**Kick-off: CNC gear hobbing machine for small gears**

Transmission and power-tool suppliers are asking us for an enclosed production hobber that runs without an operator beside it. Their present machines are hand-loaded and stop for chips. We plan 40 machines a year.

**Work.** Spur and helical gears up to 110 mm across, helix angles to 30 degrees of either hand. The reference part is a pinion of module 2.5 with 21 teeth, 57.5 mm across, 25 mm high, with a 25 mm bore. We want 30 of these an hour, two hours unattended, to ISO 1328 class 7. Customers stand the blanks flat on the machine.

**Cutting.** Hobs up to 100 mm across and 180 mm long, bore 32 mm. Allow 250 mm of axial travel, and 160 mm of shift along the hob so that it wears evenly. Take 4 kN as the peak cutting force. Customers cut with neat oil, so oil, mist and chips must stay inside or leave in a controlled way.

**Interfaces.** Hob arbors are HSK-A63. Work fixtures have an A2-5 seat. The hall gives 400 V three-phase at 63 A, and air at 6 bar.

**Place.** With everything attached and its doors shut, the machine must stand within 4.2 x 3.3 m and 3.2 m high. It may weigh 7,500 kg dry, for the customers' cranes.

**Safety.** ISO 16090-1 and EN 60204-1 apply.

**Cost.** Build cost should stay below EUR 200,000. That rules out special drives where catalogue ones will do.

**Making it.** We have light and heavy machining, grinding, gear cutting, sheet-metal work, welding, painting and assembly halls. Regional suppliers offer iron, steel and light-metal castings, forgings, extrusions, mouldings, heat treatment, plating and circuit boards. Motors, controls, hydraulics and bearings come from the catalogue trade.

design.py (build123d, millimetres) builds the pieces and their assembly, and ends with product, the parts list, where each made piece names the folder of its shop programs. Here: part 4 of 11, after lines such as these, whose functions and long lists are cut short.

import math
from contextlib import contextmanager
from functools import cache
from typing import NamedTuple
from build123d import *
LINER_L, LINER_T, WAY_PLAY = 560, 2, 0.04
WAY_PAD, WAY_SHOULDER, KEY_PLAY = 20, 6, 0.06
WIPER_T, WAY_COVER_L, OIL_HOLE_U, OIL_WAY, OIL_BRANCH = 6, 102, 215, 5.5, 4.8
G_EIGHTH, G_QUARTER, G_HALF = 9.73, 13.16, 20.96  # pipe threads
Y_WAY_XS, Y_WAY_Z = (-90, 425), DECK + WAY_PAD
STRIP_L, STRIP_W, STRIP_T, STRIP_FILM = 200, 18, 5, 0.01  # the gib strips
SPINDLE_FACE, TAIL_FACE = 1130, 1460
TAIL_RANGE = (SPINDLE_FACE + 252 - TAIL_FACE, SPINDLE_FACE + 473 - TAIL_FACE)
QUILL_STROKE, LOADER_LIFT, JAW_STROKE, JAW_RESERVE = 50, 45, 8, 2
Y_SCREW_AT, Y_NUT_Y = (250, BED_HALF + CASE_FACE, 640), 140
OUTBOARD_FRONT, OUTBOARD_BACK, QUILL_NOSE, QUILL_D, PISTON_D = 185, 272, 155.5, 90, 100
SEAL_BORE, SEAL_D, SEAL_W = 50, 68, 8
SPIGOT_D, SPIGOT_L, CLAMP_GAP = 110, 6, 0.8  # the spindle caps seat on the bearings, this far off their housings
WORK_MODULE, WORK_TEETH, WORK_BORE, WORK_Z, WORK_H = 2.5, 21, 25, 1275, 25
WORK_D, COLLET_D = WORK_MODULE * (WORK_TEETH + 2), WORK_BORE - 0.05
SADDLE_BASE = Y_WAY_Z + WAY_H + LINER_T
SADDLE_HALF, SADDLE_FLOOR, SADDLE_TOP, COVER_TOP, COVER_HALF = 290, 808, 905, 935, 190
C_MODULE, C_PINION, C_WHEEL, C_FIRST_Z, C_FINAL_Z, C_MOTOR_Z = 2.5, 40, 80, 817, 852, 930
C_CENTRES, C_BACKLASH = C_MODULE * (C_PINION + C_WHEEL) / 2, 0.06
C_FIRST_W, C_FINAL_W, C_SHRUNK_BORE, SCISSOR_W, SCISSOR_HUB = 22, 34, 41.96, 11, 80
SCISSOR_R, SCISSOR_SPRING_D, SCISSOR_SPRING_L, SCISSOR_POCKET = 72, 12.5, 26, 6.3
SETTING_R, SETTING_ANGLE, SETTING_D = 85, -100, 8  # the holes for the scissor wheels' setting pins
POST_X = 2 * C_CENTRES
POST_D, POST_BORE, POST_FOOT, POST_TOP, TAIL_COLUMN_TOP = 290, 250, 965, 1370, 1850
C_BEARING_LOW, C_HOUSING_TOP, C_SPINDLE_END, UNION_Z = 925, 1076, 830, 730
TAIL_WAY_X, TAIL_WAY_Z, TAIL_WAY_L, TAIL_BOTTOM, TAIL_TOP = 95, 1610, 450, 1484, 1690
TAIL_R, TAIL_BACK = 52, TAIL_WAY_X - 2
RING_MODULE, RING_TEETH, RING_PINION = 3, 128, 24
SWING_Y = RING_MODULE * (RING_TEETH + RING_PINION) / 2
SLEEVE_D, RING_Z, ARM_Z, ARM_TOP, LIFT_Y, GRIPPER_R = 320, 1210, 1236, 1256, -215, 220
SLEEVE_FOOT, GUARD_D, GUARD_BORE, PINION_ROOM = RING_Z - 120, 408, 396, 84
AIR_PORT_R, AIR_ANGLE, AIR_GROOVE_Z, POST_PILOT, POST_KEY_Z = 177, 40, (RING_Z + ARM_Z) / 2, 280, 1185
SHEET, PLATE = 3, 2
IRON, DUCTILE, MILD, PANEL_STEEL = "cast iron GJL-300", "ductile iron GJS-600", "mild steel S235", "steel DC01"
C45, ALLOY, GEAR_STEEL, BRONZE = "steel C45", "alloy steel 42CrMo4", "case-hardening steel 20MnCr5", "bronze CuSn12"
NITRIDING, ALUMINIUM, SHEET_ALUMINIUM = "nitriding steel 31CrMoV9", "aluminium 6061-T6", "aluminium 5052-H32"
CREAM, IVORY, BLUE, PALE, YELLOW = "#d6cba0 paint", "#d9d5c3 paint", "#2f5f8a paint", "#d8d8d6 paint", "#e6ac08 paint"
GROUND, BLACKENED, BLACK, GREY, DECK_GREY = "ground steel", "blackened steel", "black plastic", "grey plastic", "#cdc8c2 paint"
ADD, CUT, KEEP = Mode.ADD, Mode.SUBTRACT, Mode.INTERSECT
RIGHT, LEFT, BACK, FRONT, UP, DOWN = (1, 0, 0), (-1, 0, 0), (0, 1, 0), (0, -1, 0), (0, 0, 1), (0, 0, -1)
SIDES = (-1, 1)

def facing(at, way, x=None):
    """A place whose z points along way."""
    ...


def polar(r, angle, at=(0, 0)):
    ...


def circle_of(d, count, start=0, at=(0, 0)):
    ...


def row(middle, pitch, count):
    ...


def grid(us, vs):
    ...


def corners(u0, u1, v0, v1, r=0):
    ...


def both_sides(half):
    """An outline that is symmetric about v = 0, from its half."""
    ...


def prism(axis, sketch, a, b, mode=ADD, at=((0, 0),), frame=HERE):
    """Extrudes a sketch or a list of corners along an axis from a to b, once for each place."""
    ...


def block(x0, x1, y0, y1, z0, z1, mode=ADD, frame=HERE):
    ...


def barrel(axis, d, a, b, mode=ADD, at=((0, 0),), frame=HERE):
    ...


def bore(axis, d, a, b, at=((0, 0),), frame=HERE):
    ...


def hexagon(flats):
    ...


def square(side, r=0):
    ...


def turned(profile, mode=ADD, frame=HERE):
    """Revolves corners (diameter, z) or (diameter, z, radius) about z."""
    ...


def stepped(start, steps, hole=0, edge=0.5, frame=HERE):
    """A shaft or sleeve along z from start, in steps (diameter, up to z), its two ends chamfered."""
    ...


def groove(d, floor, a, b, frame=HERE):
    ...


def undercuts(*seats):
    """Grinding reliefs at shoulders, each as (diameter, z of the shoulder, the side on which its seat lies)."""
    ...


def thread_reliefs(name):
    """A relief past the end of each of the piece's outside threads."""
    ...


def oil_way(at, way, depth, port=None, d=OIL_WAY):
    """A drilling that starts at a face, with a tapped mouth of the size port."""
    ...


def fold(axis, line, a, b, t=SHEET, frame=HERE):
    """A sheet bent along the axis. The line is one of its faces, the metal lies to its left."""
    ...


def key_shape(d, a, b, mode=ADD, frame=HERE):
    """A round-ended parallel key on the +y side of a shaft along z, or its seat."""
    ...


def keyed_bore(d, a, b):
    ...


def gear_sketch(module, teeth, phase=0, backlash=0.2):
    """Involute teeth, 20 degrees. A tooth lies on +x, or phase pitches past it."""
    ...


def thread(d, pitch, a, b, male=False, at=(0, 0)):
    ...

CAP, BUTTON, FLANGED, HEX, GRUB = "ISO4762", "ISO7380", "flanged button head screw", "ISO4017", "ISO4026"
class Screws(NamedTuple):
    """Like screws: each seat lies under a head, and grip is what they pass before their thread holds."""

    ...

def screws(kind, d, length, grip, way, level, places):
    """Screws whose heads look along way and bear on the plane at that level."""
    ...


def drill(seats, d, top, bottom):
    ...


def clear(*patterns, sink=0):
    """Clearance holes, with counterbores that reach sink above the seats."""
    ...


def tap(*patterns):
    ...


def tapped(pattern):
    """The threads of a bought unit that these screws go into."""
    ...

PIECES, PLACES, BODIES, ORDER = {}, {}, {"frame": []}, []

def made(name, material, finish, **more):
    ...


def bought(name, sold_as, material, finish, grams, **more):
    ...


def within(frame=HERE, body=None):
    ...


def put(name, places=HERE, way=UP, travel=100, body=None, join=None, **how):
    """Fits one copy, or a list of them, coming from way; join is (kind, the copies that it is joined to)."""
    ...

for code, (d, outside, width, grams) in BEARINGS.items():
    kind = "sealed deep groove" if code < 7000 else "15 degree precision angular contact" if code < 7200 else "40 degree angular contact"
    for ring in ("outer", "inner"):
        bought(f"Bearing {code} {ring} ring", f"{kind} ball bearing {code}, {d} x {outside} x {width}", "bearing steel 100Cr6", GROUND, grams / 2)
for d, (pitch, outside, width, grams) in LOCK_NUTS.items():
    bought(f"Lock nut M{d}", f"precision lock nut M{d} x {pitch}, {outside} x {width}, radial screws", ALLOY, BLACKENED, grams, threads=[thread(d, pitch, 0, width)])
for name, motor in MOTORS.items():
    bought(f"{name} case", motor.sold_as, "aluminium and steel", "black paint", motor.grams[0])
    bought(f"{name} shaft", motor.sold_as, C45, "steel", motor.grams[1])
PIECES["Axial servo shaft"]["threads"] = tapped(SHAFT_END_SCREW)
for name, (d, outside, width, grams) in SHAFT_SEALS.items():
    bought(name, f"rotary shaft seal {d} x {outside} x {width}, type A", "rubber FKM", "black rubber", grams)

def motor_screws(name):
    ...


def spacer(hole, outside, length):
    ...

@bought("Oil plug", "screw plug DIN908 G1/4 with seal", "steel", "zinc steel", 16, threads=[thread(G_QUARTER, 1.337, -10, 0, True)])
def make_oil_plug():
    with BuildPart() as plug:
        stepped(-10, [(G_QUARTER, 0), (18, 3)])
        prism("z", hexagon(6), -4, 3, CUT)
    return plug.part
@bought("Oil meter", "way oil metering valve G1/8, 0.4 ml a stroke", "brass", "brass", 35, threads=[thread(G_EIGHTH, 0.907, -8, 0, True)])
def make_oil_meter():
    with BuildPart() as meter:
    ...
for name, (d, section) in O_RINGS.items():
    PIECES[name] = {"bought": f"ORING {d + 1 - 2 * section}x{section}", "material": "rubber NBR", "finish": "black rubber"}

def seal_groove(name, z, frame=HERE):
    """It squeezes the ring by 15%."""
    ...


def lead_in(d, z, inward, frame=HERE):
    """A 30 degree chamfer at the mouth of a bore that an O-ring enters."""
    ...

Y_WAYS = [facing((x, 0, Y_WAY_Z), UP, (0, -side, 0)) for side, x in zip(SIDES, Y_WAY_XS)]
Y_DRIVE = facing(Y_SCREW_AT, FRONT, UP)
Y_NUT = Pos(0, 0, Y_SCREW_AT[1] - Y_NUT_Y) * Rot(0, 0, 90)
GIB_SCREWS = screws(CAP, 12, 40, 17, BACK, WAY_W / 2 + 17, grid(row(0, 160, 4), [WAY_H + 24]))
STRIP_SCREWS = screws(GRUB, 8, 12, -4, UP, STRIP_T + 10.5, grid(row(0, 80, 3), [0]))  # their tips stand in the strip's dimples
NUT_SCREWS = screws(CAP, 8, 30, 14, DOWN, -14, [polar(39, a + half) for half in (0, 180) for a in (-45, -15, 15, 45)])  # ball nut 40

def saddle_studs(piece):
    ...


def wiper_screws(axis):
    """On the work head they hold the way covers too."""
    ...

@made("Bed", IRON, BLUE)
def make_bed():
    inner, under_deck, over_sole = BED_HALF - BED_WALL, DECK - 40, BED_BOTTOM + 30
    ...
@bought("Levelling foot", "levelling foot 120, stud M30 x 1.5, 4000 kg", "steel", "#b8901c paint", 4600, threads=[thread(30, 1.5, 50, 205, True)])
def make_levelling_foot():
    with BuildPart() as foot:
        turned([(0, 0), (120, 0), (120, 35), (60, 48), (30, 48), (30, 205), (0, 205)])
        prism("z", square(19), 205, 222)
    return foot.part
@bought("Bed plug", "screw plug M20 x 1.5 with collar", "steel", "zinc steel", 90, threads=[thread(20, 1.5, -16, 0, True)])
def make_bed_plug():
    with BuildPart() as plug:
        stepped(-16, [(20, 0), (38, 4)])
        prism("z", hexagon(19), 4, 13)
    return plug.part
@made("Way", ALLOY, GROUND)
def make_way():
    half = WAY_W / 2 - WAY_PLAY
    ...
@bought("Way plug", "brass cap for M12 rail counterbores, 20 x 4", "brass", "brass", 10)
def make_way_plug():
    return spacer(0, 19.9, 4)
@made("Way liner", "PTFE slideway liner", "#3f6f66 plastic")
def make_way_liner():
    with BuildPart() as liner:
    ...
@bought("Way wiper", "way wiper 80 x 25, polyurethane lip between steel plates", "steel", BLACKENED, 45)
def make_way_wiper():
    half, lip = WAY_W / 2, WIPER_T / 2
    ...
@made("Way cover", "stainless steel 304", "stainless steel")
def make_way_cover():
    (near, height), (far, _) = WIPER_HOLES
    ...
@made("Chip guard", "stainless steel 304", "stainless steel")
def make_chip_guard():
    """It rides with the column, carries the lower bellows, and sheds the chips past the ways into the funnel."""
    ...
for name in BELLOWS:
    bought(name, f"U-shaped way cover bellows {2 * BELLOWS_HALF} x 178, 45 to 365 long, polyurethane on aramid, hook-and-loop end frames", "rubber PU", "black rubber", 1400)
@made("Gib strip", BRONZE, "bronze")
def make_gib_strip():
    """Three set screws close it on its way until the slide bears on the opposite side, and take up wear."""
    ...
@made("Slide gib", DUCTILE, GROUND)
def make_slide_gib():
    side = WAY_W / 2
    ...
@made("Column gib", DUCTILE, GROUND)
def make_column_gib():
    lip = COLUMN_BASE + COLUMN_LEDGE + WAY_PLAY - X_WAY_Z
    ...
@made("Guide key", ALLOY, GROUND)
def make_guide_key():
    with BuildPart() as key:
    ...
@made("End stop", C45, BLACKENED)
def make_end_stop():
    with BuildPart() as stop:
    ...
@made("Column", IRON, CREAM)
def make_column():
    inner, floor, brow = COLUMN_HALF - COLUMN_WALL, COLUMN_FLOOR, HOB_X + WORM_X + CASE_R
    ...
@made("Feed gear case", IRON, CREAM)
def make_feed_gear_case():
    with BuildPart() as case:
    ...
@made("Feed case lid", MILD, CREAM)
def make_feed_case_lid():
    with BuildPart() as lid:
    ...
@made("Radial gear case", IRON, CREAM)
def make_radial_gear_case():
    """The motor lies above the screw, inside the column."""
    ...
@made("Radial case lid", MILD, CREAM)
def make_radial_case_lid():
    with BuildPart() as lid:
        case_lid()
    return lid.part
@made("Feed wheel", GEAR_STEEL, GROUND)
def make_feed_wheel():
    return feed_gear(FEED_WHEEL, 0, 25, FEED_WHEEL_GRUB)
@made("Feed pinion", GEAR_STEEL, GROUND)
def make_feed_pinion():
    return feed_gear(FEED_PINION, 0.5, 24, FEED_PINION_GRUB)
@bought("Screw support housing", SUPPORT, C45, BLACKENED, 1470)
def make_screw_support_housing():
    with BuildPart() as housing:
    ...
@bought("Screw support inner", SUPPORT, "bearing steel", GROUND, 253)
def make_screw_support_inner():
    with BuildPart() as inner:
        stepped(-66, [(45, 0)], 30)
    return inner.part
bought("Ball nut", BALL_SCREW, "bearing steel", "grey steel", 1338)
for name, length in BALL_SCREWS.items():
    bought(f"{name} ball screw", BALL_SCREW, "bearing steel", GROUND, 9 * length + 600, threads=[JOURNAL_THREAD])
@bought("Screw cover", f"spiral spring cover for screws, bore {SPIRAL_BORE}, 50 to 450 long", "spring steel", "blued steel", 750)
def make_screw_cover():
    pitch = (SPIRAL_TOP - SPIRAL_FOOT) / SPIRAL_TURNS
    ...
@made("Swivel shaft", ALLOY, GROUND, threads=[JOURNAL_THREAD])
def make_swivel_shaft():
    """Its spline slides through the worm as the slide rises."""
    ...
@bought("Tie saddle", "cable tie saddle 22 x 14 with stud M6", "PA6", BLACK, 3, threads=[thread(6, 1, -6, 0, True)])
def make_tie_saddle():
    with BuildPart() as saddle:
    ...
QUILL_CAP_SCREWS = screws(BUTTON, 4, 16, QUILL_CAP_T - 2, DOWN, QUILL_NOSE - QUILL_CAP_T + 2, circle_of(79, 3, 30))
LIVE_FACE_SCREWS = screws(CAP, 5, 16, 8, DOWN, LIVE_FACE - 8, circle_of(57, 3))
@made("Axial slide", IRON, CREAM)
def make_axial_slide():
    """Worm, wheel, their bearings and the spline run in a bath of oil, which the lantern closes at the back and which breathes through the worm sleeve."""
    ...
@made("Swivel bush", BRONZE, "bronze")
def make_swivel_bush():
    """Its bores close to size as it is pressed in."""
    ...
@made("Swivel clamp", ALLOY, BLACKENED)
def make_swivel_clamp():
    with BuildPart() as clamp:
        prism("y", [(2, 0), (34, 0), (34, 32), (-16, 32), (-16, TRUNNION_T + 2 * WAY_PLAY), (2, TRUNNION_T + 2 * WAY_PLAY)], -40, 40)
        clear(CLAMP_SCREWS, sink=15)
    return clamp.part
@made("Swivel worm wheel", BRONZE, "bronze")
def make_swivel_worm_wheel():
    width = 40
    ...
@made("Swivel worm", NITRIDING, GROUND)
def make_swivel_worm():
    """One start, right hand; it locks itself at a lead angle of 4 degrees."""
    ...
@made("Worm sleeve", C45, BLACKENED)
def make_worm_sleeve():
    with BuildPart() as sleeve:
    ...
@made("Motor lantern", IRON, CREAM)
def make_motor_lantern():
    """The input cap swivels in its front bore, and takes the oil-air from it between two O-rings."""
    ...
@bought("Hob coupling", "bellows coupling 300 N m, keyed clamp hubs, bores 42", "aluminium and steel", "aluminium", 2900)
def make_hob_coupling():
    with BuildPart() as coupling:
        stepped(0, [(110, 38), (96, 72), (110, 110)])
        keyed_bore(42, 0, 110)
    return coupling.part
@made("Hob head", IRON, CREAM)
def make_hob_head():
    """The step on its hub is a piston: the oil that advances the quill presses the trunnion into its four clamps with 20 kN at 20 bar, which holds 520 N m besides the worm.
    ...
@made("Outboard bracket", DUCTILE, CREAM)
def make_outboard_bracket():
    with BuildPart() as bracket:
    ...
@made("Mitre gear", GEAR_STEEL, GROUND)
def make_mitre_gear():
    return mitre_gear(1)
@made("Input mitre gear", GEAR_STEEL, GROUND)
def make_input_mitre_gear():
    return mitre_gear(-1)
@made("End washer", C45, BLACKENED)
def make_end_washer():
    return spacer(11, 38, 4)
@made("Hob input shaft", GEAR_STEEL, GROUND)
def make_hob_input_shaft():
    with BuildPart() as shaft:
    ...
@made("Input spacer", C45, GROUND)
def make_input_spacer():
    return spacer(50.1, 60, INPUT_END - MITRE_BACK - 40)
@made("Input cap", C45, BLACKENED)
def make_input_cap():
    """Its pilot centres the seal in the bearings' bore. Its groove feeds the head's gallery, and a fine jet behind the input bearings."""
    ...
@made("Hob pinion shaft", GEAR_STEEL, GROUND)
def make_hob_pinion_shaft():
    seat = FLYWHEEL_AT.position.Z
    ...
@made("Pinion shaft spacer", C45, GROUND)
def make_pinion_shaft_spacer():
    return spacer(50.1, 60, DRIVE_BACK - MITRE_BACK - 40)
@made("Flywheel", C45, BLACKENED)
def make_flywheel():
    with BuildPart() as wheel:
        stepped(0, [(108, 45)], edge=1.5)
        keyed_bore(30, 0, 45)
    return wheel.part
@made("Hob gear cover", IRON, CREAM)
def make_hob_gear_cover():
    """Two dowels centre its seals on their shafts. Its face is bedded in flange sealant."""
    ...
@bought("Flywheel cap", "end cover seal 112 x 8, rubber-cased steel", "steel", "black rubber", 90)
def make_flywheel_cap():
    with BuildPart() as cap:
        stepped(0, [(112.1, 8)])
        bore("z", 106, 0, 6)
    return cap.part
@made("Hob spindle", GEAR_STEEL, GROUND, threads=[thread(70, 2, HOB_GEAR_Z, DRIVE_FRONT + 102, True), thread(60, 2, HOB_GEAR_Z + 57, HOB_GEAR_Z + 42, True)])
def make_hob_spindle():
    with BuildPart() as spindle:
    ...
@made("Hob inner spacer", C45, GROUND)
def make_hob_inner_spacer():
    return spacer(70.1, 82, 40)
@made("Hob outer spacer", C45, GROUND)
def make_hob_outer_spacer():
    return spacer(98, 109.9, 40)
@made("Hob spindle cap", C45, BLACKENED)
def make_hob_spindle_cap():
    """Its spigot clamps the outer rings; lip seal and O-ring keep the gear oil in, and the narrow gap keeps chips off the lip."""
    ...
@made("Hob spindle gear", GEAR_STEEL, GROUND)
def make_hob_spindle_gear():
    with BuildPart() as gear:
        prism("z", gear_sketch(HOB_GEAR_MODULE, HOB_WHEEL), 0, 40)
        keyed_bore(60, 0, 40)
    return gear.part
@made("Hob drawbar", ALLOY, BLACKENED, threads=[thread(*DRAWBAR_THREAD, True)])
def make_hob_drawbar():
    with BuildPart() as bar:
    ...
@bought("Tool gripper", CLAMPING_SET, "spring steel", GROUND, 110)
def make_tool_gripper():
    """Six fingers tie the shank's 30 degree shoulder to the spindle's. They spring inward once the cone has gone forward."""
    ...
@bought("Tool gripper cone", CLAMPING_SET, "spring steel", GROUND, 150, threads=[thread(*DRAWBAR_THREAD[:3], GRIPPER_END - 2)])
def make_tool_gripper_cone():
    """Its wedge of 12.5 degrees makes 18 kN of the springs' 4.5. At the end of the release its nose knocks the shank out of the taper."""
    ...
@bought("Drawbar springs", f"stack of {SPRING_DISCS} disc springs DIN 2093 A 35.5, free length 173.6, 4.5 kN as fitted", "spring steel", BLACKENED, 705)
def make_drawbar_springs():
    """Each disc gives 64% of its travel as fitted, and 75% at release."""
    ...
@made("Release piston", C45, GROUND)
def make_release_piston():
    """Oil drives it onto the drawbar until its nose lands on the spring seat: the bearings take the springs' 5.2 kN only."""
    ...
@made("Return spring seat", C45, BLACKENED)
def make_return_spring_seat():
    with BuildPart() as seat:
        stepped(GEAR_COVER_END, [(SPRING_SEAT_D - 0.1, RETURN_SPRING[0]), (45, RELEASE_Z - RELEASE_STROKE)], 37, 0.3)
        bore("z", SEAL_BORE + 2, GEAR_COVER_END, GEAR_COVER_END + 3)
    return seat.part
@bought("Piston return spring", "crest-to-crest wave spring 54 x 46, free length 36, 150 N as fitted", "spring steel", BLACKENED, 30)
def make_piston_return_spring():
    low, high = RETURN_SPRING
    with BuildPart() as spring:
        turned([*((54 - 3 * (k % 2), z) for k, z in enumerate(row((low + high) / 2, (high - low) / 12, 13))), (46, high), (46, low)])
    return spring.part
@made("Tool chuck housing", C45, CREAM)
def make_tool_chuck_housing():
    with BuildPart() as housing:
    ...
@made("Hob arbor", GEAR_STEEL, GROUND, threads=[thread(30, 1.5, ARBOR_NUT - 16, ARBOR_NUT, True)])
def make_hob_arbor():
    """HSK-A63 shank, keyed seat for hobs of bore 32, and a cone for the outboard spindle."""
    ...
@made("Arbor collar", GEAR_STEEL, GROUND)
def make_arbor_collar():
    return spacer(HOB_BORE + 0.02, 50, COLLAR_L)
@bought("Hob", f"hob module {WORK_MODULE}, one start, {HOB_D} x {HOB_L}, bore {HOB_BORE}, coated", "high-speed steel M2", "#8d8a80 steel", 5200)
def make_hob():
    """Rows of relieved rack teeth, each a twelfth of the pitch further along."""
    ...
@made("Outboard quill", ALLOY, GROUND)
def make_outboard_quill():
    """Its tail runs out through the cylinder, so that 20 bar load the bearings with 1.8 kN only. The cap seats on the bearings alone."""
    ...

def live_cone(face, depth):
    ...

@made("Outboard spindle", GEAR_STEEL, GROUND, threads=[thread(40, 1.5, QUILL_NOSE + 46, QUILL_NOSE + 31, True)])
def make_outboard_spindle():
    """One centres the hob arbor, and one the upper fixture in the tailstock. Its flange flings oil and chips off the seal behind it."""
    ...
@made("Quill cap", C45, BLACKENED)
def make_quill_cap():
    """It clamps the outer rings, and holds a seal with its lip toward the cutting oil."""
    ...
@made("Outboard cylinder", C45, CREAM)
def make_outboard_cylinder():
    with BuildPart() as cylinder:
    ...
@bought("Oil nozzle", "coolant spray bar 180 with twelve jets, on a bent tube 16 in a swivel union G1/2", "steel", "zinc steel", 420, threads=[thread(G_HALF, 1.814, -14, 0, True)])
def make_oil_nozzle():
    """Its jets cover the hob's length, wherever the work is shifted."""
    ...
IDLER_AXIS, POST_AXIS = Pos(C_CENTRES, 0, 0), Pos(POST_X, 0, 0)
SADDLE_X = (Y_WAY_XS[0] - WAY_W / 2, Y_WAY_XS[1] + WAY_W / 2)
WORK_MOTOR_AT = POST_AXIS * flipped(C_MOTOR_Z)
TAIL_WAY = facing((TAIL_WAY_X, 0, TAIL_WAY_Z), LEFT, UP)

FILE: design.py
TAIL_STRIP = facing((TAIL_WAY_X - 25, -36 - STRIP_FILM, (TAIL_BOTTOM + TAIL_TOP) / 2), FRONT, UP)
GRIPPERS = [Rot(0, 0, a) * Pos(GRIPPER_R, 0, ARM_TOP) for a in (180, 0)]  # about the post; a gripper's +x points at the work
JAW_Z = WORK_Z + WORK_H / 2 - ARM_TOP
JAWS = [Pos(0, 0, JAW_Z) * Rot(a, 0, 0) for a in (0, 180)]
SWING_MOTOR_AT = Pos(0, SWING_Y, RING_Z - 12)
LIFT_CYLINDER_AT = Pos(0, LIFT_Y, POST_FOOT)
TAIL_SHOULDER = TAIL_BOTTOM - 0.5  # the cap seats on the bearings alone
TAIL_CAP_AT = Pos(0, 0, TAIL_SHOULDER - QUILL_NOSE)
TAIL_BRACKET_TOP = TAIL_COLUMN_TOP + 30
TAIL_CYLINDER_AT = Pos(0, 0, TAIL_BRACKET_TOP)
LIFT_ROD_L = RING_Z - 20 - POST_FOOT
SADDLE_OIL = facing((330, SADDLE_HALF, SADDLE_BASE + 38), BACK)
SADDLE_DRAIN, SIGHT_GLASS = (facing((SADDLE_X[1], 0, z), RIGHT) for z in (SADDLE_FLOOR + 12, C_FINAL_Z + 5))
SETTING_HOLE = polar(SETTING_R, SETTING_ANGLE)
COVER_FILLER, FLOOR_PLUG = IDLER_AXIS * Pos(*SETTING_HOLE, COVER_TOP), facing((*SETTING_HOLE, SADDLE_BASE), DOWN)  # the setting pins are drawn out through them
LABYRINTH = (SPINDLE_FACE - 36, SPINDLE_FACE - 26)
POST_DOWEL, TAIL_COLUMN_DOWEL, POST_DRAIN = (135, -100), (134, 0), corners(-15, 15, C_MOTOR_Z - 3, COVER_TOP + 15)  # about the post
POST_WINDOW = corners(-65, 65, 975, 1085, 20)  # the motor's cooling air leaves there
TAIL_COLUMN_BACK, TAIL_COLUMN_HALF, TAIL_COLUMN_RIDGE, TAIL_COLUMN_EAVE = POST_X + 150, 175, 240, POST_TOP + 130
COVER_DOWELS, DOWEL_SLOT_DEPTH = [(20, -160), (448, 90)], 25
DRIVE_BUTTON = Pos(104.8 / 2, 0, SPINDLE_FACE)  # A2-5 nose
DRIVE_BUTTON_SCREW = screws(CAP, 6, 16, 6, UP, -2, [(0, 0)])
AIR_OUTLETS, AIR_SEAL_ZS = [polar(side * AIR_PORT_R, AIR_ANGLE) for side in SIDES], row(AIR_GROOVE_Z, 13, 2)
AIR_WAY, AIR_RISER = (*polar(1, AIR_ANGLE), 0), polar((POST_D + SLEEVE_D) / 4 - 0.5, AIR_ANGLE)
AIR_PLUGS = Screws(GRUB, 8, 12, 0, [facing((*polar(GUARD_D / 2 - 1, AIR_ANGLE), RING_Z - 10), AIR_WAY, UP), Pos(*AIR_RISER, ARM_TOP - 1)])
POST_KEY = Pos(0, (POST_D - 60) / 2, POST_KEY_Z)

WORK_COVER_SCREWS = screws(CAP, 12, 40, 16, UP, SADDLE_TOP + 16, grid((-60, 110, 448), (-150, 150)))
WORK_HOUSING_SCREWS = screws(CAP, 10, 35, 13, UP, COVER_TOP + 13, circle_of(244, 6, 30))
WORK_CAP_SCREWS = screws(CAP, 6, 16, 5, UP, C_HOUSING_TOP + 5, circle_of(160, 4, 45))
FIXTURE_SCREWS = screws(CAP, 10, 35, 21, UP, SPINDLE_FACE + 21, circle_of(104.8, 3, 30))  # A2-5 nose
COLLET_FLAT = 8
COLLET_GRUB = screws(GRUB, 8, 12, 0, FRONT, -COLLET_FLAT - 12, [(0, WORK_Z - 20)])
CLAMP_CYLINDER_THREAD = (30, 1.5, C_SPINDLE_END, C_SPINDLE_END + 18)
POST_SCREWS = screws(CAP, 12, 40, 18, UP, COVER_TOP + 18, grid((-120, 120), (-145, 145)))
TAIL_COLUMN_SCREWS = screws(CAP, 10, 35, 20, UP, POST_TOP + 20, circle_of((POST_D + POST_BORE) / 2, 6, 30))
TAIL_WAY_SCREWS = screws(CAP, 10, 35, 20, UP, 20, grid(row(0, 100, 5), [0]))
TAIL_BRACKET_SCREWS = screws(CAP, 12, 40, 17, UP, TAIL_COLUMN_TOP + 17, grid([175], (-45, 45)))
CHAIN_TRAY_SCREWS = screws(CAP, 12, 60, 30 + SHEET, UP, TAIL_BRACKET_TOP + SHEET, grid([115], (-45, 45)))
MOTOR_HOOD_SCREWS = [screws(FLANGED, 6, 10, PLATE, UP, TAIL_COLUMN_TOP + PLATE, grid([218], (-161, 161))),
                     screws(FLANGED, 6, 10, PLATE, RIGHT, TAIL_COLUMN_BACK + PLATE, grid((-161, 161), [TAIL_COLUMN_EAVE - 30]))]
TAIL_CYLINDER_SCREWS = screws(CAP, 10, 35, 12, UP, 12, grid((-20.5, 20.5), (-43.5, 43.5)))  # hyd flange 40
TAIL_CAP_SCREWS = QUILL_CAP_SCREWS.at(TAIL_CAP_AT)
UPPER_FIXTURE_SCREWS = LIVE_FACE_SCREWS.at(TAIL_CAP_AT)
ARM_SCREWS = screws(CAP, 8, 30, 11, UP, ARM_Z + 11, [polar(175, a + half) for half in (0, 180) for a in (-55, 55)])
RETAINER_SCREWS = screws(CAP, 5, 16, 8, UP, ARM_TOP + 8.1, circle_of((POST_D + SLEEVE_D) / 2, 3, 30))
GRIPPER_SCREWS = screws(CAP, 6, 16, 8, DOWN, -8, grid([-15], (-25, 25)))
JAW_SCREWS = screws(BUTTON, 4, 16, 10, BACK, 44, grid((5, 14), [0]))
SWING_MOTOR_SCREWS = screws(CAP, 5, 16, 6, UP, 6, circle_of(52, 4, 45))  # planetary 60 mount
LIFT_CYLINDER_SCREWS = screws(CAP, 8, 30, 12, UP, 12, grid((-40, 40), [0]))
LIFT_ROD_SCREW = screws(CAP, 10, 35, 9, UP, LIFT_ROD_L + 9, [(0, 0)])


@made("Work head", IRON, CREAM)
def make_work_head():
    shoulder, (screw_x, _, screw_z) = SADDLE_BASE + 50, Y_SCREW_AT
    with BuildPart() as head:
        prism("x", [(-SADDLE_HALF, SADDLE_BASE), (SADDLE_HALF, SADDLE_BASE), (SADDLE_HALF, shoulder), (COVER_HALF, SADDLE_TOP),
                    (-COVER_HALF, SADDLE_TOP), (-SADDLE_HALF, shoulder)], *SADDLE_X)
        prism("y", [(screw_x - 55, SADDLE_BASE), (screw_x - 55, screw_z - 55, 30), (screw_x + 55, screw_z - 55, 30), (screw_x + 55, SADDLE_BASE)], Y_NUT_Y - 75, Y_NUT_Y)
        bore("z", 63, 0, 75, frame=Y_DRIVE * Y_NUT)
        prism("z", corners(-110, POST_X + 130, -110, 110, 110), SADDLE_FLOOR, SADDLE_TOP, CUT)  # gear chamber
        prism("z", corners(-55, 55, -27, 27, 15), SADDLE_BASE, SADDLE_TOP - 45, CUT, grid((30, 175, 320), (-170, 170)))  # cored pockets
        bore("z", 90, SADDLE_BASE + 10, SADDLE_FLOOR)
        bore("z", SEAL_D, SADDLE_BASE + 2, SADDLE_FLOOR)
        bore("z", SEAL_BORE + 6, SADDLE_BASE, SADDLE_FLOOR)
        block(-30, 30, -55, -20.5, SADDLE_BASE - 12, SADDLE_BASE)  # torque stop of the rotary union
        bore("z", 68, SADDLE_FLOOR - 15, SADDLE_FLOOR, frame=IDLER_AXIS)
        bore("z", 58, SADDLE_FLOOR - 18, SADDLE_FLOOR, frame=IDLER_AXIS)
        bore("z", 8, SADDLE_TOP - 20, SADDLE_TOP, COVER_DOWELS)
        oil_z = SADDLE_OIL.position.Z
        oil_way((SADDLE_X[1], OIL_HOLE_U, oil_z), LEFT, SADDLE_X[1] - Y_WAY_XS[0] + 5, 8)
        oil_way(SADDLE_OIL.position, FRONT, SADDLE_HALF - OIL_HOLE_U, G_EIGHTH, OIL_BRANCH)
        for x in Y_WAY_XS:
            oil_way((x, OIL_HOLE_U, SADDLE_BASE), UP, oil_z - SADDLE_BASE, d=OIL_BRANCH)
        drill([FLOOR_PLUG], G_QUARTER, 0, SADDLE_BASE - SADDLE_FLOOR)
        for port, d in ((SADDLE_DRAIN, G_QUARTER), (SIGHT_GLASS, G_HALF)):
            bore("z", d, -45, 0, frame=port)
        tap(GIB_SCREWS.at(*Y_WAYS), NUT_SCREWS.at(Y_DRIVE * Y_NUT), WORK_COVER_SCREWS, wiper_screws("y"))
    return head.part


@made("Work head cover", IRON, CREAM)
def make_work_head_cover():
    with BuildPart() as cover:
        prism("z", both_sides([(SADDLE_X[0] - 8, COVER_HALF, 90), (SADDLE_X[1], COVER_HALF, 15)]), SADDLE_TOP, COVER_TOP)
        bore("z", 215, SADDLE_TOP, COVER_TOP)
        bore("z", 68, SADDLE_TOP, SADDLE_TOP + 15, frame=IDLER_AXIS)
        bore("z", 58, SADDLE_TOP, SADDLE_TOP + 17, frame=IDLER_AXIS)
        bore("z", 8, SADDLE_TOP, COVER_TOP, COVER_DOWELS)
        bore("z", G_QUARTER, SADDLE_TOP - COVER_TOP, 0, frame=COVER_FILLER)
        bore("z", 114.3, SADDLE_TOP, COVER_TOP, frame=POST_AXIS)  # servo 180 input
        bore("z", POST_PILOT, C_MOTOR_Z, COVER_TOP, frame=POST_AXIS)
        prism("z", corners(100, POST_D, -15, 15, 10), POST_DRAIN[0][1], COVER_TOP, CUT, frame=POST_AXIS)
        bore("z", 8, COVER_TOP - 20, COVER_TOP, [POST_DOWEL], POST_AXIS)
        clear(WORK_COVER_SCREWS, sink=15)
        tap(WORK_HOUSING_SCREWS, POST_SCREWS.at(POST_AXIS), motor_screws("Work motor").at(WORK_MOTOR_AT))
    return cover.part


PIECES["Cover dowel"] = {"bought": "ISO2338 8x40", "finish": GROUND}


def make_cover_dowel():
    return spacer(0, 8, 40)


@bought("Sight glass", "oil sight glass G1/2", "aluminium and glass", "aluminium", 20, threads=[thread(G_HALF, 1.814, -10, 0, True)])
def make_sight_glass():
    with BuildPart() as glass:
        stepped(-10, [(G_HALF, 1)], 14)
        prism("z", hexagon(27), 0, 8)
        bore("z", 16, 6, 8)
    return glass.part


@made("Work pinion shaft", NITRIDING, GROUND)
def make_work_pinion_shaft():
    with BuildPart() as shaft:
        stepped(SADDLE_FLOOR - 15, [(40, SADDLE_FLOOR + 0.5), (42, C_FINAL_Z - 2), (48, SADDLE_TOP), (40, SADDLE_TOP + 15)])
        undercuts((40, SADDLE_TOP, 1))
        prism("z", gear_sketch(C_MODULE, C_PINION, 0.5, C_BACKLASH), C_FINAL_Z - 2, C_FINAL_Z + 47)
        key_shape(42, SADDLE_FLOOR + 4, SADDLE_FLOOR + 36, CUT)
    return shaft.part


SCISSOR_SPRINGS = [Rot(0, 0, a) * Pos(0, SCISSOR_R) for a in range(45, 360, 90)]


def spring_pockets(face, side):
    """Sunk from the face toward that side. The springs bear on one end in a wheel, and on the other in its scissor wheel."""
    for place in SCISSOR_SPRINGS:
        prism("z", corners(*row(side, SCISSOR_SPRING_L + 2, 2), -8, 8, 3), face, face + side * SCISSOR_POCKET, CUT, frame=place)


@made("Work first wheel", NITRIDING, GROUND)
def make_work_first_wheel():
    with BuildPart() as wheel:
        prism("z", gear_sketch(C_MODULE, C_WHEEL, 0, C_BACKLASH), 0, C_FIRST_W)
        stepped(SADDLE_FLOOR - C_FIRST_Z, [(54, -6), (66, 0), (SCISSOR_HUB - 0.05, C_FIRST_W + SCISSOR_W)])
        keyed_bore(C_SHRUNK_BORE, -10, 35)
        spring_pockets(C_FIRST_W, -1)
        bore("z", SETTING_D, 0, C_FIRST_W, [SETTING_HOLE])
    return wheel.part


@made("Scissor wheel", NITRIDING, GROUND)
def make_scissor_wheel():
    """One rides on each wheel of the work drive. Springs turn it against the pinion's idle flanks with 76 N m at the spindle, so neither mesh has play.
    On the bench it is wound back and pinned to its wheel with the teeth in line; in mesh, the pin is drawn out through a plug's hole.
    """
    with BuildPart() as wheel:
        prism("z", gear_sketch(C_MODULE, C_WHEEL, 0, C_BACKLASH), 0, SCISSOR_W - 0.1)
        bore("z", SCISSOR_HUB, 0, SCISSOR_W)
        spring_pockets(0, 1)
        bore("z", SETTING_D, 0, SCISSOR_W, [SETTING_HOLE])
    return wheel.part


@bought("Scissor spring", "die spring ISO 10243 extra heavy 12.5 x 32, 44 N/mm, 264 N as fitted", "spring steel", "#d8b21c paint", 14)
def make_scissor_spring():
    return spacer(6.3, SCISSOR_SPRING_D, SCISSOR_SPRING_L)


def fit_scissor_wheel(z, springs):
    with within(Pos(0, 0, z)):
        put("Scissor spring", [place * facing((-SCISSOR_SPRING_L / 2, 0, 0), RIGHT) for place in springs], travel=20)
        put("Scissor wheel", travel=30)


WORK_PINION_GRUB = screws(GRUB, 8, 12, -2, FRONT, -33, [(0, 42)])


@made("Work motor pinion", NITRIDING, GROUND)
def make_work_motor_pinion():
    with BuildPart() as pinion:
        prism("z", gear_sketch(C_MODULE, C_PINION, 0.5, C_BACKLASH), 0, 32)
        barrel("z", 68, 32, 52)
        keyed_bore(C_SHRUNK_BORE, 0, 52)
        tap(WORK_PINION_GRUB)
    return pinion.part


@made("Work spindle gear", NITRIDING, GROUND)
def make_work_spindle_gear():
    with BuildPart() as gear:
        prism("z", gear_sketch(C_MODULE, C_WHEEL, 0, C_BACKLASH), 0, C_FINAL_W)
        barrel("z", SCISSOR_HUB - 0.05, C_FINAL_W, C_FINAL_W + SCISSOR_W)
        keyed_bore(60, 0, C_FINAL_W + SCISSOR_W)
        spring_pockets(C_FINAL_W, -1)
        bore("z", SETTING_D, 0, C_FINAL_W, [SETTING_HOLE])
    return gear.part


@made("Work spindle housing", IRON, CREAM)
def make_work_spindle_housing():
    bottom, top = C_BEARING_LOW - 10, C_HOUSING_TOP - CLAMP_GAP
    with BuildPart() as housing:
        turned([(128, bottom), (214.96, bottom), (214.96, COVER_TOP), (270, COVER_TOP), (270, COVER_TOP + 25), (218, COVER_TOP + 25), (179.95, top - 10),
                (179.95, top), (140, top), (140, C_BEARING_LOW), (128, C_BEARING_LOW)])
        clear(WORK_HOUSING_SCREWS, sink=15)
        tap(WORK_CAP_SCREWS)
    return housing.part


@made("Work spindle", GEAR_STEEL, GROUND, threads=[thread(90, 2, C_FINAL_Z + 45, C_BEARING_LOW - 2, True), thread(60, 2, C_SPINDLE_END, C_FINAL_Z - 2, True), thread(*CLAMP_CYLINDER_THREAD)])
def make_work_spindle():
    with BuildPart() as spindle:
        stepped(C_SPINDLE_END, [(60, C_FINAL_Z + 45), (90, C_HOUSING_TOP), (105, LABYRINTH[0]), (133, SPINDLE_FACE)])
        groove(104.4, 124, *LABYRINTH)  # the flange's skirt laps over the cap's collar
        turned([(0, SPINDLE_FACE), (82.563, SPINDLE_FACE), (79.313, SPINDLE_FACE + 13), (0, SPINDLE_FACE + 13)])  # A2-5 nose
        bore("z", 26, C_SPINDLE_END, SPINDLE_FACE + 13)
        bore("z", 30, C_SPINDLE_END, C_SPINDLE_END + 22)
        bore("z", 31, C_SPINDLE_END + 18, C_SPINDLE_END + 22)
        undercuts((105, LABYRINTH[0], -1), (90, C_HOUSING_TOP, -1), (60, C_FINAL_Z + 45, -1))
        thread_reliefs("Work spindle")
        bore("z", 16, -8, 0, frame=DRIVE_BUTTON)
        tap(DRIVE_BUTTON_SCREW.at(DRIVE_BUTTON))
        key_shape(60, C_FINAL_Z + 4, C_FINAL_Z + 40, CUT)
        tap(FIXTURE_SCREWS._replace(seats=FIXTURE_SCREWS.seats[:1]).at(*(Rot(0, 0, 30 * k) for k in range(11))))
    return spindle.part


@made("Drive button", ALLOY, GROUND)
def make_drive_button():
    with BuildPart() as button:
        stepped(-8, [(15.9, 5)])
        clear(DRIVE_BUTTON_SCREW, sink=7)
    return button.part


@made("Work inner spacer", C45, GROUND)
def make_work_inner_spacer():
    return spacer(90.1, 104, C_HOUSING_TOP - C_BEARING_LOW - 72)


@made("Work outer spacer", C45, GROUND)
def make_work_outer_spacer():
    return spacer(126, 139.9, C_HOUSING_TOP - C_BEARING_LOW - 72)


@made("Work spindle cap", C45, BLACKENED)
def make_work_spindle_cap():
    """It clamps the outer rings and holds the lip seal; its collar rises under the spindle's skirt, and its top sheds the oil outward."""
    z, collar = C_HOUSING_TOP, LABYRINTH[1] - 0.5
    with BuildPart() as cap:
        turned([(130, z), (180, z), (180, z - 6), (190, z - 6), (190, z + 12), (123, z + 16), (123, collar), (106, collar), (106, z + 12.5), (130, z + 12.5)])
        clear(WORK_CAP_SCREWS, sink=10)
    return cap.part


@made("Work fixture", GEAR_STEEL, GROUND)
def make_work_fixture():
    with BuildPart() as fixture:
        turned([(82.563, SPINDLE_FACE), (133, SPINDLE_FACE), (133, SPINDLE_FACE + 30), (84, SPINDLE_FACE + 32), (40, WORK_Z - 55, 30), (40, WORK_Z),
                (20, WORK_Z), (20, WORK_Z - 25), (12.1, WORK_Z - 25), (12.1, SPINDLE_FACE + 15), (78.813, SPINDLE_FACE + 15)])  # A2-5 chuck
        bore("z", 16.5, 0, 6.5, frame=DRIVE_BUTTON)
        clear(FIXTURE_SCREWS, sink=15)
        tap(COLLET_GRUB)
    return fixture.part


@made("Collet", ALLOY, GROUND)
def make_collet():
    """It is ground under size; the drawbar's cone spreads it."""
    with BuildPart() as collet:
        turned([(12.2, -25), (19.98, -25), (19.98, 0.5), (COLLET_D, 0.5), (COLLET_D, WORK_H - 3), (WORK_BORE - 3, WORK_H), (20, WORK_H), (12.2, WORK_H - 19.5)])
        block(-10, 10, -10, -COLLET_FLAT, -25, -15.5, CUT)  # a set screw drives it by this flat
        for angle in (0, 60, 120):
            block(-15, 15, -0.4, 0.4, -15, WORK_H, CUT, Rot(0, 0, angle))
    return collet.part


@made("Work drawbar", ALLOY, GROUND, threads=[thread(12, 1.75, C_SPINDLE_END + 5, C_SPINDLE_END + 30, True)])
def make_work_drawbar():
    top = WORK_Z + WORK_H
    with BuildPart() as bar:
        turned([(0, C_SPINDLE_END + 5), (12, C_SPINDLE_END + 5), (12, top - 20), (20, top), (20, top + 3), (0, top + 3)])
        prism("z", hexagon(8), top - 4, top + 3, CUT)
    return bar.part


CLAMP_CYLINDER = "rotating hydraulic clamping cylinder 50 x 5 with rotary union, 70 bar"


UNION_BEARING = [(20, C_SPINDLE_END - 54, C_SPINDLE_END - 50), (42, C_SPINDLE_END - 50, C_SPINDLE_END - 40)]  # on which the union hangs in the cylinder


@bought("Clamp cylinder body", CLAMP_CYLINDER, "steel", BLACKENED, 1500, threads=[thread(*CLAMP_CYLINDER_THREAD, True)])
def make_clamp_cylinder_body():
    with BuildPart() as body:
        stepped(C_SPINDLE_END - 54, [(80, C_SPINDLE_END), (30, C_SPINDLE_END + 18)])
        bore("z", 20.1, C_SPINDLE_END - 35, C_SPINDLE_END + 18)
        for d, low, high in UNION_BEARING:
            bore("z", d + 0.04, low, high)
    return body.part


@bought("Clamp cylinder union", CLAMP_CYLINDER, "aluminium", "aluminium", 350)
def make_clamp_cylinder_union():
    with BuildPart() as union:
        stepped(UNION_Z - 22, [(SEAL_BORE, C_SPINDLE_END - 54)], edge=1)
        for d, low, high in UNION_BEARING:
            barrel("z", d, low, high)
        block(-25, 25, -25, -20, UNION_Z - 22, SADDLE_BASE + 1, CUT)  # face of two G1/8 ports, by which it is kept from turning
    return union.part


@bought("Clamp cylinder rod", CLAMP_CYLINDER, "steel", "chrome", 120, threads=[thread(12, 1.75, C_SPINDLE_END + 2, C_SPINDLE_END + 25)])
def make_clamp_cylinder_rod():
    with BuildPart() as rod:
        stepped(C_SPINDLE_END - 32, [(20, C_SPINDLE_END + 25)])
        bore("z", 12, C_SPINDLE_END + 2, C_SPINDLE_END + 25)
    return rod.part


@bought("Work gear", "the customer's pinion, hobbed", GEAR_STEEL, "steel", 320, prop=True)
def make_work_gear():
    with BuildPart() as gear:
        prism("z", gear_sketch(WORK_MODULE, WORK_TEETH, backlash=0.6), 0, WORK_H)
        bore("z", WORK_BORE, 0, WORK_H)
    return gear.part


@bought("Gear blank", "the customer's turned blank", GEAR_STEEL, "steel", 410, prop=True)
def make_gear_blank():
    return spacer(WORK_BORE, WORK_D, WORK_H)


def dowel_slot(at):
    """It points at the post's axis: the pilot centres the column, and the dowel only sets its angle."""
    frame = Pos(*at) * Rot(0, 0, math.degrees(math.atan2(at[1], at[0])))
    return [(*tuple((frame * Pos(u, v)).position)[:2], r) for u, v, r in corners(-7, 7, -4, 4, 3.1)]

@made("Lower tailstock column", IRON, CREAM)
def make_lower_tailstock_column():
    with BuildPart() as post:
        prism("z", [(-150, -170, 20), (-60, LIFT_Y - 35, 20), (60, LIFT_Y - 35, 20), (150, -170, 20), (150, 175, 20), (-150, 175, 20)], COVER_TOP, POST_FOOT)
        stepped(POST_FOOT - 1, [(POST_D - 0.08, POST_TOP)], edge=1)
        barrel("z", POST_PILOT - 0.04, COVER_TOP - 4, COVER_TOP)
        bore("z", POST_BORE - 6, COVER_TOP - 4, POST_TOP)
        bore("z", POST_BORE, POST_TOP - 8, POST_TOP)
        with Locations(POST_KEY):
            key_shape(60, 0, 36, CUT)
        prism("x", POST_WINDOW, 100, POST_D, CUT)
        prism("x", POST_DRAIN, 100, POST_D, CUT)
        prism("z", dowel_slot(POST_DOWEL), COVER_TOP, COVER_TOP + DOWEL_SLOT_DEPTH, CUT)
        bore("z", 8, POST_TOP - 22, POST_TOP, [TAIL_COLUMN_DOWEL])
        clear(POST_SCREWS, sink=15)
        tap(TAIL_COLUMN_SCREWS, LIFT_CYLINDER_SCREWS.at(LIFT_CYLINDER_AT))
    return post.part


@made("Upper tailstock column", IRON, CREAM)
def make_upper_tailstock_column():
    back, half, wall = TAIL_COLUMN_BACK, TAIL_COLUMN_HALF, 25
    with BuildPart() as column:
        prism("z", both_sides([(TAIL_WAY_X, 70), (190, half, 30), (back, half)]), POST_TOP, TAIL_COLUMN_TOP)
        prism("z", both_sides([(TAIL_WAY_X + 35, 60, 15), (205, half - wall, 15), (back, half - wall)]), POST_TOP + TAIL_COLUMN_SCREWS.grip, TAIL_COLUMN_TOP - 35, CUT)
        block(195, back, wall - half, half - wall, TAIL_COLUMN_TOP - 35, TAIL_COLUMN_TOP, CUT)
        prism("y", [(TAIL_COLUMN_RIDGE, TAIL_COLUMN_TOP), (back, TAIL_COLUMN_EAVE), (back, TAIL_COLUMN_TOP)], -half, half, CUT)
        barrel("z", POST_BORE - 0.04, POST_TOP - 6, POST_TOP, frame=POST_AXIS)
        bore("z", POST_BORE - 8, POST_TOP - 6, POST_TOP + wall, frame=POST_AXIS)  # the work motor lifts out through it
        prism("z", dowel_slot(TAIL_COLUMN_DOWEL), POST_TOP, POST_TOP + DOWEL_SLOT_DEPTH, CUT, frame=POST_AXIS)
        clear(TAIL_COLUMN_SCREWS.at(POST_AXIS))
        tap(TAIL_WAY_SCREWS.at(TAIL_WAY), TAIL_BRACKET_SCREWS, CHAIN_TRAY_SCREWS, *MOTOR_HOOD_SCREWS, saddle_studs("Upper tailstock column")._replace(length=wall))
    return column.part


@made("Work motor hood", PANEL_STEEL, CREAM)
def make_work_motor_hood():
    """It sheds oil and chips off the motor's pit. The fan draws its air under the eave, on the side away from the cut."""
    front, top, back = 197, TAIL_COLUMN_TOP, TAIL_COLUMN_BACK
    with BuildPart() as hood:
        fold("y", [(front, top), (TAIL_COLUMN_RIDGE + 2, top), (back, TAIL_COLUMN_EAVE + 3), (back, TAIL_COLUMN_EAVE - 55)], -TAIL_COLUMN_HALF, TAIL_COLUMN_HALF, PLATE)
        prism("z", corners(front - 20, TAIL_COLUMN_RIDGE - 9, 75, 145, 10), top, top + PLATE, CUT)  # for the motor's cable
        clear(*MOTOR_HOOD_SCREWS)
    return hood.part


def tail_way_section(play):
    half = [(22 + play, -play), (22 + play, 15 - play), (36 + play, 15 - play), (36 + play, 35 + play)]
    return [*half, *((-u, v) for u, v in reversed(half))]


@made("Tailstock way", ALLOY, GROUND)
def make_tailstock_way():
    with BuildPart() as way:
        prism("x", tail_way_section(0), -TAIL_WAY_L / 2, TAIL_WAY_L / 2)
        clear(TAIL_WAY_SCREWS, sink=15)
    return way.part


@made("Tailstock", DUCTILE, CREAM)
def make_tailstock():
    with BuildPart() as tailstock:
        prism("z", both_sides([(-TAIL_R, TAIL_R, TAIL_R), (TAIL_BACK, TAIL_R, 4)]), TAIL_BOTTOM, TAIL_TOP)
        prism("x", tail_way_section(WAY_PLAY), -TAIL_WAY_L / 2, TAIL_WAY_L / 2, CUT, frame=TAIL_WAY)
        block(-TAIL_WAY_L / 2, TAIL_WAY_L / 2, -10 - WAY_PLAY, 10 + WAY_PLAY, 0, STRIP_T + 1, CUT, TAIL_STRIP)
        bore("z", 68, TAIL_BOTTOM, TAIL_SHOULDER + 30)
        bore("z", 61, TAIL_BOTTOM, TAIL_SHOULDER + 52)
        bore("z", 16, TAIL_TOP - 28, TAIL_TOP)
        tap(TAIL_CAP_SCREWS, STRIP_SCREWS.at(TAIL_STRIP))
    return tailstock.part


@made("Upper fixture", GEAR_STEEL, GROUND)
def make_upper_fixture():
    nose = WORK_Z + WORK_H
    with BuildPart() as fixture:
        turned([(27, nose), (38, nose), (38, nose + 70), (45, TAIL_FACE - 8), (70, TAIL_FACE - 8), (70, TAIL_FACE),
                *live_cone(TAIL_FACE, 6), (0, TAIL_FACE + 6), (0, nose + 10), (27, nose + 10)])
        clear(UPPER_FIXTURE_SCREWS)
    return fixture.part


@made("Tailstock cylinder bracket", MILD, CREAM)
def make_tailstock_cylinder_bracket():
    with BuildPart() as bracket:
        prism("z", corners(-45, 195, -65, 65, 15), TAIL_COLUMN_TOP, TAIL_BRACKET_TOP)
        bore("z", 30, TAIL_COLUMN_TOP, TAIL_BRACKET_TOP)
        drill(DRAG_END_SCREWS.at(DRAG_CHAINS["work head"].mouth).seats, 6, -2 * SHEET, -12)  # clears the screws' tips
        clear(TAIL_BRACKET_SCREWS, sink=13)
        clear(CHAIN_TRAY_SCREWS)
        tap(TAIL_CYLINDER_SCREWS.at(TAIL_CYLINDER_AT))
    return bracket.part


TAIL_CYLINDER = "hydraulic cylinder ISO 6020-2, 40/22 x 225, front flange, pilot check valve, position transducer"
TAIL_ROD_END = TAIL_TOP - TAIL_COLUMN_TOP - 30


@bought("Tailstock cylinder body", TAIL_CYLINDER, "steel", "black paint", 5200)
def make_tailstock_cylinder_body():
    with BuildPart() as body:
        block(-31.5, 31.5, -55, 55, 0, 12)
        prism("z", square(63, 4), 12, 55)
        barrel("z", 50, 55, 305)
        barrel("z", 8, 55, 305, at=circle_of(59, 4, 45))  # tie rods
        prism("z", square(63, 4), 305, 345)
        prism("z", hexagon(46), 345, 385)  # transducer
        bore("z", 22.1, 0, 310)
        clear(TAIL_CYLINDER_SCREWS)
    return body.part


@bought("Tailstock cylinder rod", TAIL_CYLINDER, "steel", "chrome", 1300, threads=[thread(16, 1.5, TAIL_ROD_END - 22, TAIL_ROD_END, True)])
def make_tailstock_cylinder_rod():
    with BuildPart() as rod:
        stepped(TAIL_ROD_END - 22, [(16, TAIL_ROD_END), (22, 308 - TAIL_RANGE[1])])
    return rod.part


@made("Loader sleeve", BRONZE, "bronze")
def make_loader_sleeve():
    """Its rim and the arm's disc shut the greased ring gear in. The grippers' air passes into the gear by a groove round the journal, between two O-rings."""
    with BuildPart() as sleeve:
        stepped(SLEEVE_FOOT, [(SLEEVE_D, RING_Z - 20), (GUARD_D, RING_Z), (SLEEVE_D - 0.1, ARM_TOP + 0.1)])
        turned(corners(GUARD_BORE, GUARD_D, RING_Z, ARM_Z - 0.5))
        bore("z", PINION_ROOM, RING_Z, ARM_Z, [(0, SWING_Y)])
        prism("z", corners(-42, 42, LIFT_Y - 25, SWING_Y + 42, 20), RING_Z - 20, RING_Z - 0.5)
        bore("z", POST_D, SLEEVE_FOOT, ARM_TOP + 1)
        block(-9 - KEY_PLAY, 9 + KEY_PLAY, 0, POST_D / 2 + 4.5, SLEEVE_FOOT, ARM_TOP + 1, CUT)
        groove(SLEEVE_D, SLEEVE_D - 4, *row(AIR_GROOVE_Z, 5, 2))
        for z in AIR_SEAL_ZS:
            seal_groove("Air port seal", z)
        bore("z", 5, RING_Z - 20, RING_Z - 5, AIR_OUTLETS[1:])
        oil_way((*AIR_RISER, ARM_TOP + 0.1), DOWN, ARM_TOP - RING_Z + 15, 8, OIL_BRANCH)
        for d, inner, outer, z in ((OIL_BRANCH, POST_D + 14, GUARD_D, RING_Z - 10), (8, GUARD_D - 34, GUARD_D, RING_Z - 10), (4, POST_D + 14, SLEEVE_D, AIR_GROOVE_Z)):
            bore("x", d, inner / 2, outer / 2, [(0, z)], Rot(0, 0, AIR_ANGLE))
        bore("x", 4.5, SLEEVE_D / 2, GUARD_D, [(0, AIR_GROOVE_Z)], Rot(0, 0, AIR_ANGLE))  # the drill's way in vents the gear's room
        bore("z", 62, -10, 0, frame=SWING_MOTOR_AT)
        bore("z", 40, 0, 12, frame=SWING_MOTOR_AT)
        clear(SWING_MOTOR_SCREWS.at(SWING_MOTOR_AT), LIFT_ROD_SCREW.at(LIFT_CYLINDER_AT), sink=12)
        tap(RETAINER_SCREWS)
    return sleeve.part


@made("Loader ring gear", C45, BLACKENED)
def make_loader_ring_gear():
    with BuildPart() as gear:
        prism("z", gear_sketch(RING_MODULE, RING_TEETH), RING_Z, ARM_Z)
        bore("z", SLEEVE_D, RING_Z, ARM_Z)
        lead_in(SLEEVE_D, RING_Z, 1)
        bore("z", G_EIGHTH, AIR_GROOVE_Z - 4, ARM_Z, AIR_OUTLETS)
        bore("x", 3, -AIR_PORT_R, AIR_PORT_R, [(0, AIR_GROOVE_Z)], Rot(0, 0, AIR_ANGLE))
        tap(ARM_SCREWS)
    return gear.part


@made("Loader arm", ALUMINIUM, "aluminium")
def make_loader_arm():
    with BuildPart() as arm:
        barrel("z", 2 * GRIPPER_R, ARM_Z, ARM_TOP)
        bore("z", SLEEVE_D + 1, ARM_Z, ARM_TOP)
        bore("z", 20, ARM_Z, ARM_TOP, AIR_OUTLETS)  # the hoses' fittings seal in the ring gear
        clear(ARM_SCREWS, GRIPPER_SCREWS.at(*GRIPPERS), sink=14)
    return arm.part


@made("Loader retainer", C45, BLACKENED)
def make_loader_retainer():
    """Its lip scrapes the post ahead of the sleeve."""
    hole, top = POST_D + 0.1, ARM_TOP + 8.1
    with BuildPart() as ring:
        stepped(ARM_TOP + 0.1, [(SLEEVE_D + 13, top)], hole)
        turned([(hole, top), (hole + 5, top), (hole + 1, top + 3), (hole, top + 3)])
        clear(RETAINER_SCREWS)
    return ring.part


SWING_MOTOR = "AC servo motor 60 flange, 0.4 kW, absolute encoder, with planetary gearbox 60, 16:1"


@bought("Swing motor case", SWING_MOTOR, "aluminium and steel", "black paint", 2100, threads=tapped(SWING_MOTOR_SCREWS))
def make_swing_motor_case():
    with BuildPart() as case:
        stepped(-70, [(60, 0), (40, 3)])
        prism("z", square(60, 6), -195, -68)
        bore("z", 14.1, -50, 3)
        tap(SWING_MOTOR_SCREWS)
    return case.part


@bought("Swing motor shaft", SWING_MOTOR, C45, "steel", 105)
def make_swing_motor_shaft():
    with BuildPart() as shaft:
        stepped(-50, [(14, 35)])
        key_shape(14, 14, 33)
    return shaft.part


@made("Swing pinion", C45, BLACKENED)
def make_swing_pinion():
    with BuildPart() as pinion:
        prism("z", gear_sketch(RING_MODULE, RING_PINION, 0.5), 14, 35)
        keyed_bore(13.98, 14, 35)
    return pinion.part


LIFT_CYLINDER = "hydraulic block cylinder 32/20 x 50, foot flange, pilot check valve, position switch"


@bought("Lift cylinder body", LIFT_CYLINDER, "steel", "black paint", 2900)
def make_lift_cylinder_body():
    with BuildPart() as body:
        prism("z", corners(-52, 52, -28, 28, 6), 0, 12)
        prism("z", square(56, 6), 12, 140)
        block(-8, 8, -40, -28, 105, 135)  # position switch
        bore("z", 20.1, 25, 140)
        clear(LIFT_CYLINDER_SCREWS)
    return body.part


@bought("Lift cylinder rod", LIFT_CYLINDER, "steel", "chrome", 520, threads=tapped(LIFT_ROD_SCREW))
def make_lift_cylinder_rod():
    with BuildPart() as rod:
        stepped(27, [(20, LIFT_ROD_L)])
        tap(LIFT_ROD_SCREW)
    return rod.part


GRIPPER = f"air finger cylinder (parallel gripper), bore 32, {JAW_STROKE} mm a finger, closed by springs"


@bought("Gripper body", GRIPPER, "aluminium", "aluminium", 620, threads=tapped(GRIPPER_SCREWS))
def make_gripper_body():
    with BuildPart() as body:
        prism("z", corners(-50, 0, -40, 40, 3), 0, 50)
        prism("y", both_sides([(0, 6), (-6, 6), (-6, 10), (-14, 10)]), -40, 40, CUT, [(0, JAW_Z)])
        tap(GRIPPER_SCREWS)
    return body.part


@bought("Gripper finger", GRIPPER, "steel", GROUND, 60, threads=tapped(JAW_SCREWS))
def make_gripper_finger():
    with BuildPart() as finger:
        prism("y", both_sides([(0.5, 5.95), (-6.05, 5.95), (-6.05, 9.95), (-13.95, 9.95)]), JAW_STROKE + 1, 34)
        block(0.5, 19, 24, 34, -10, 10)
        tap(JAW_SCREWS)
    return finger.part
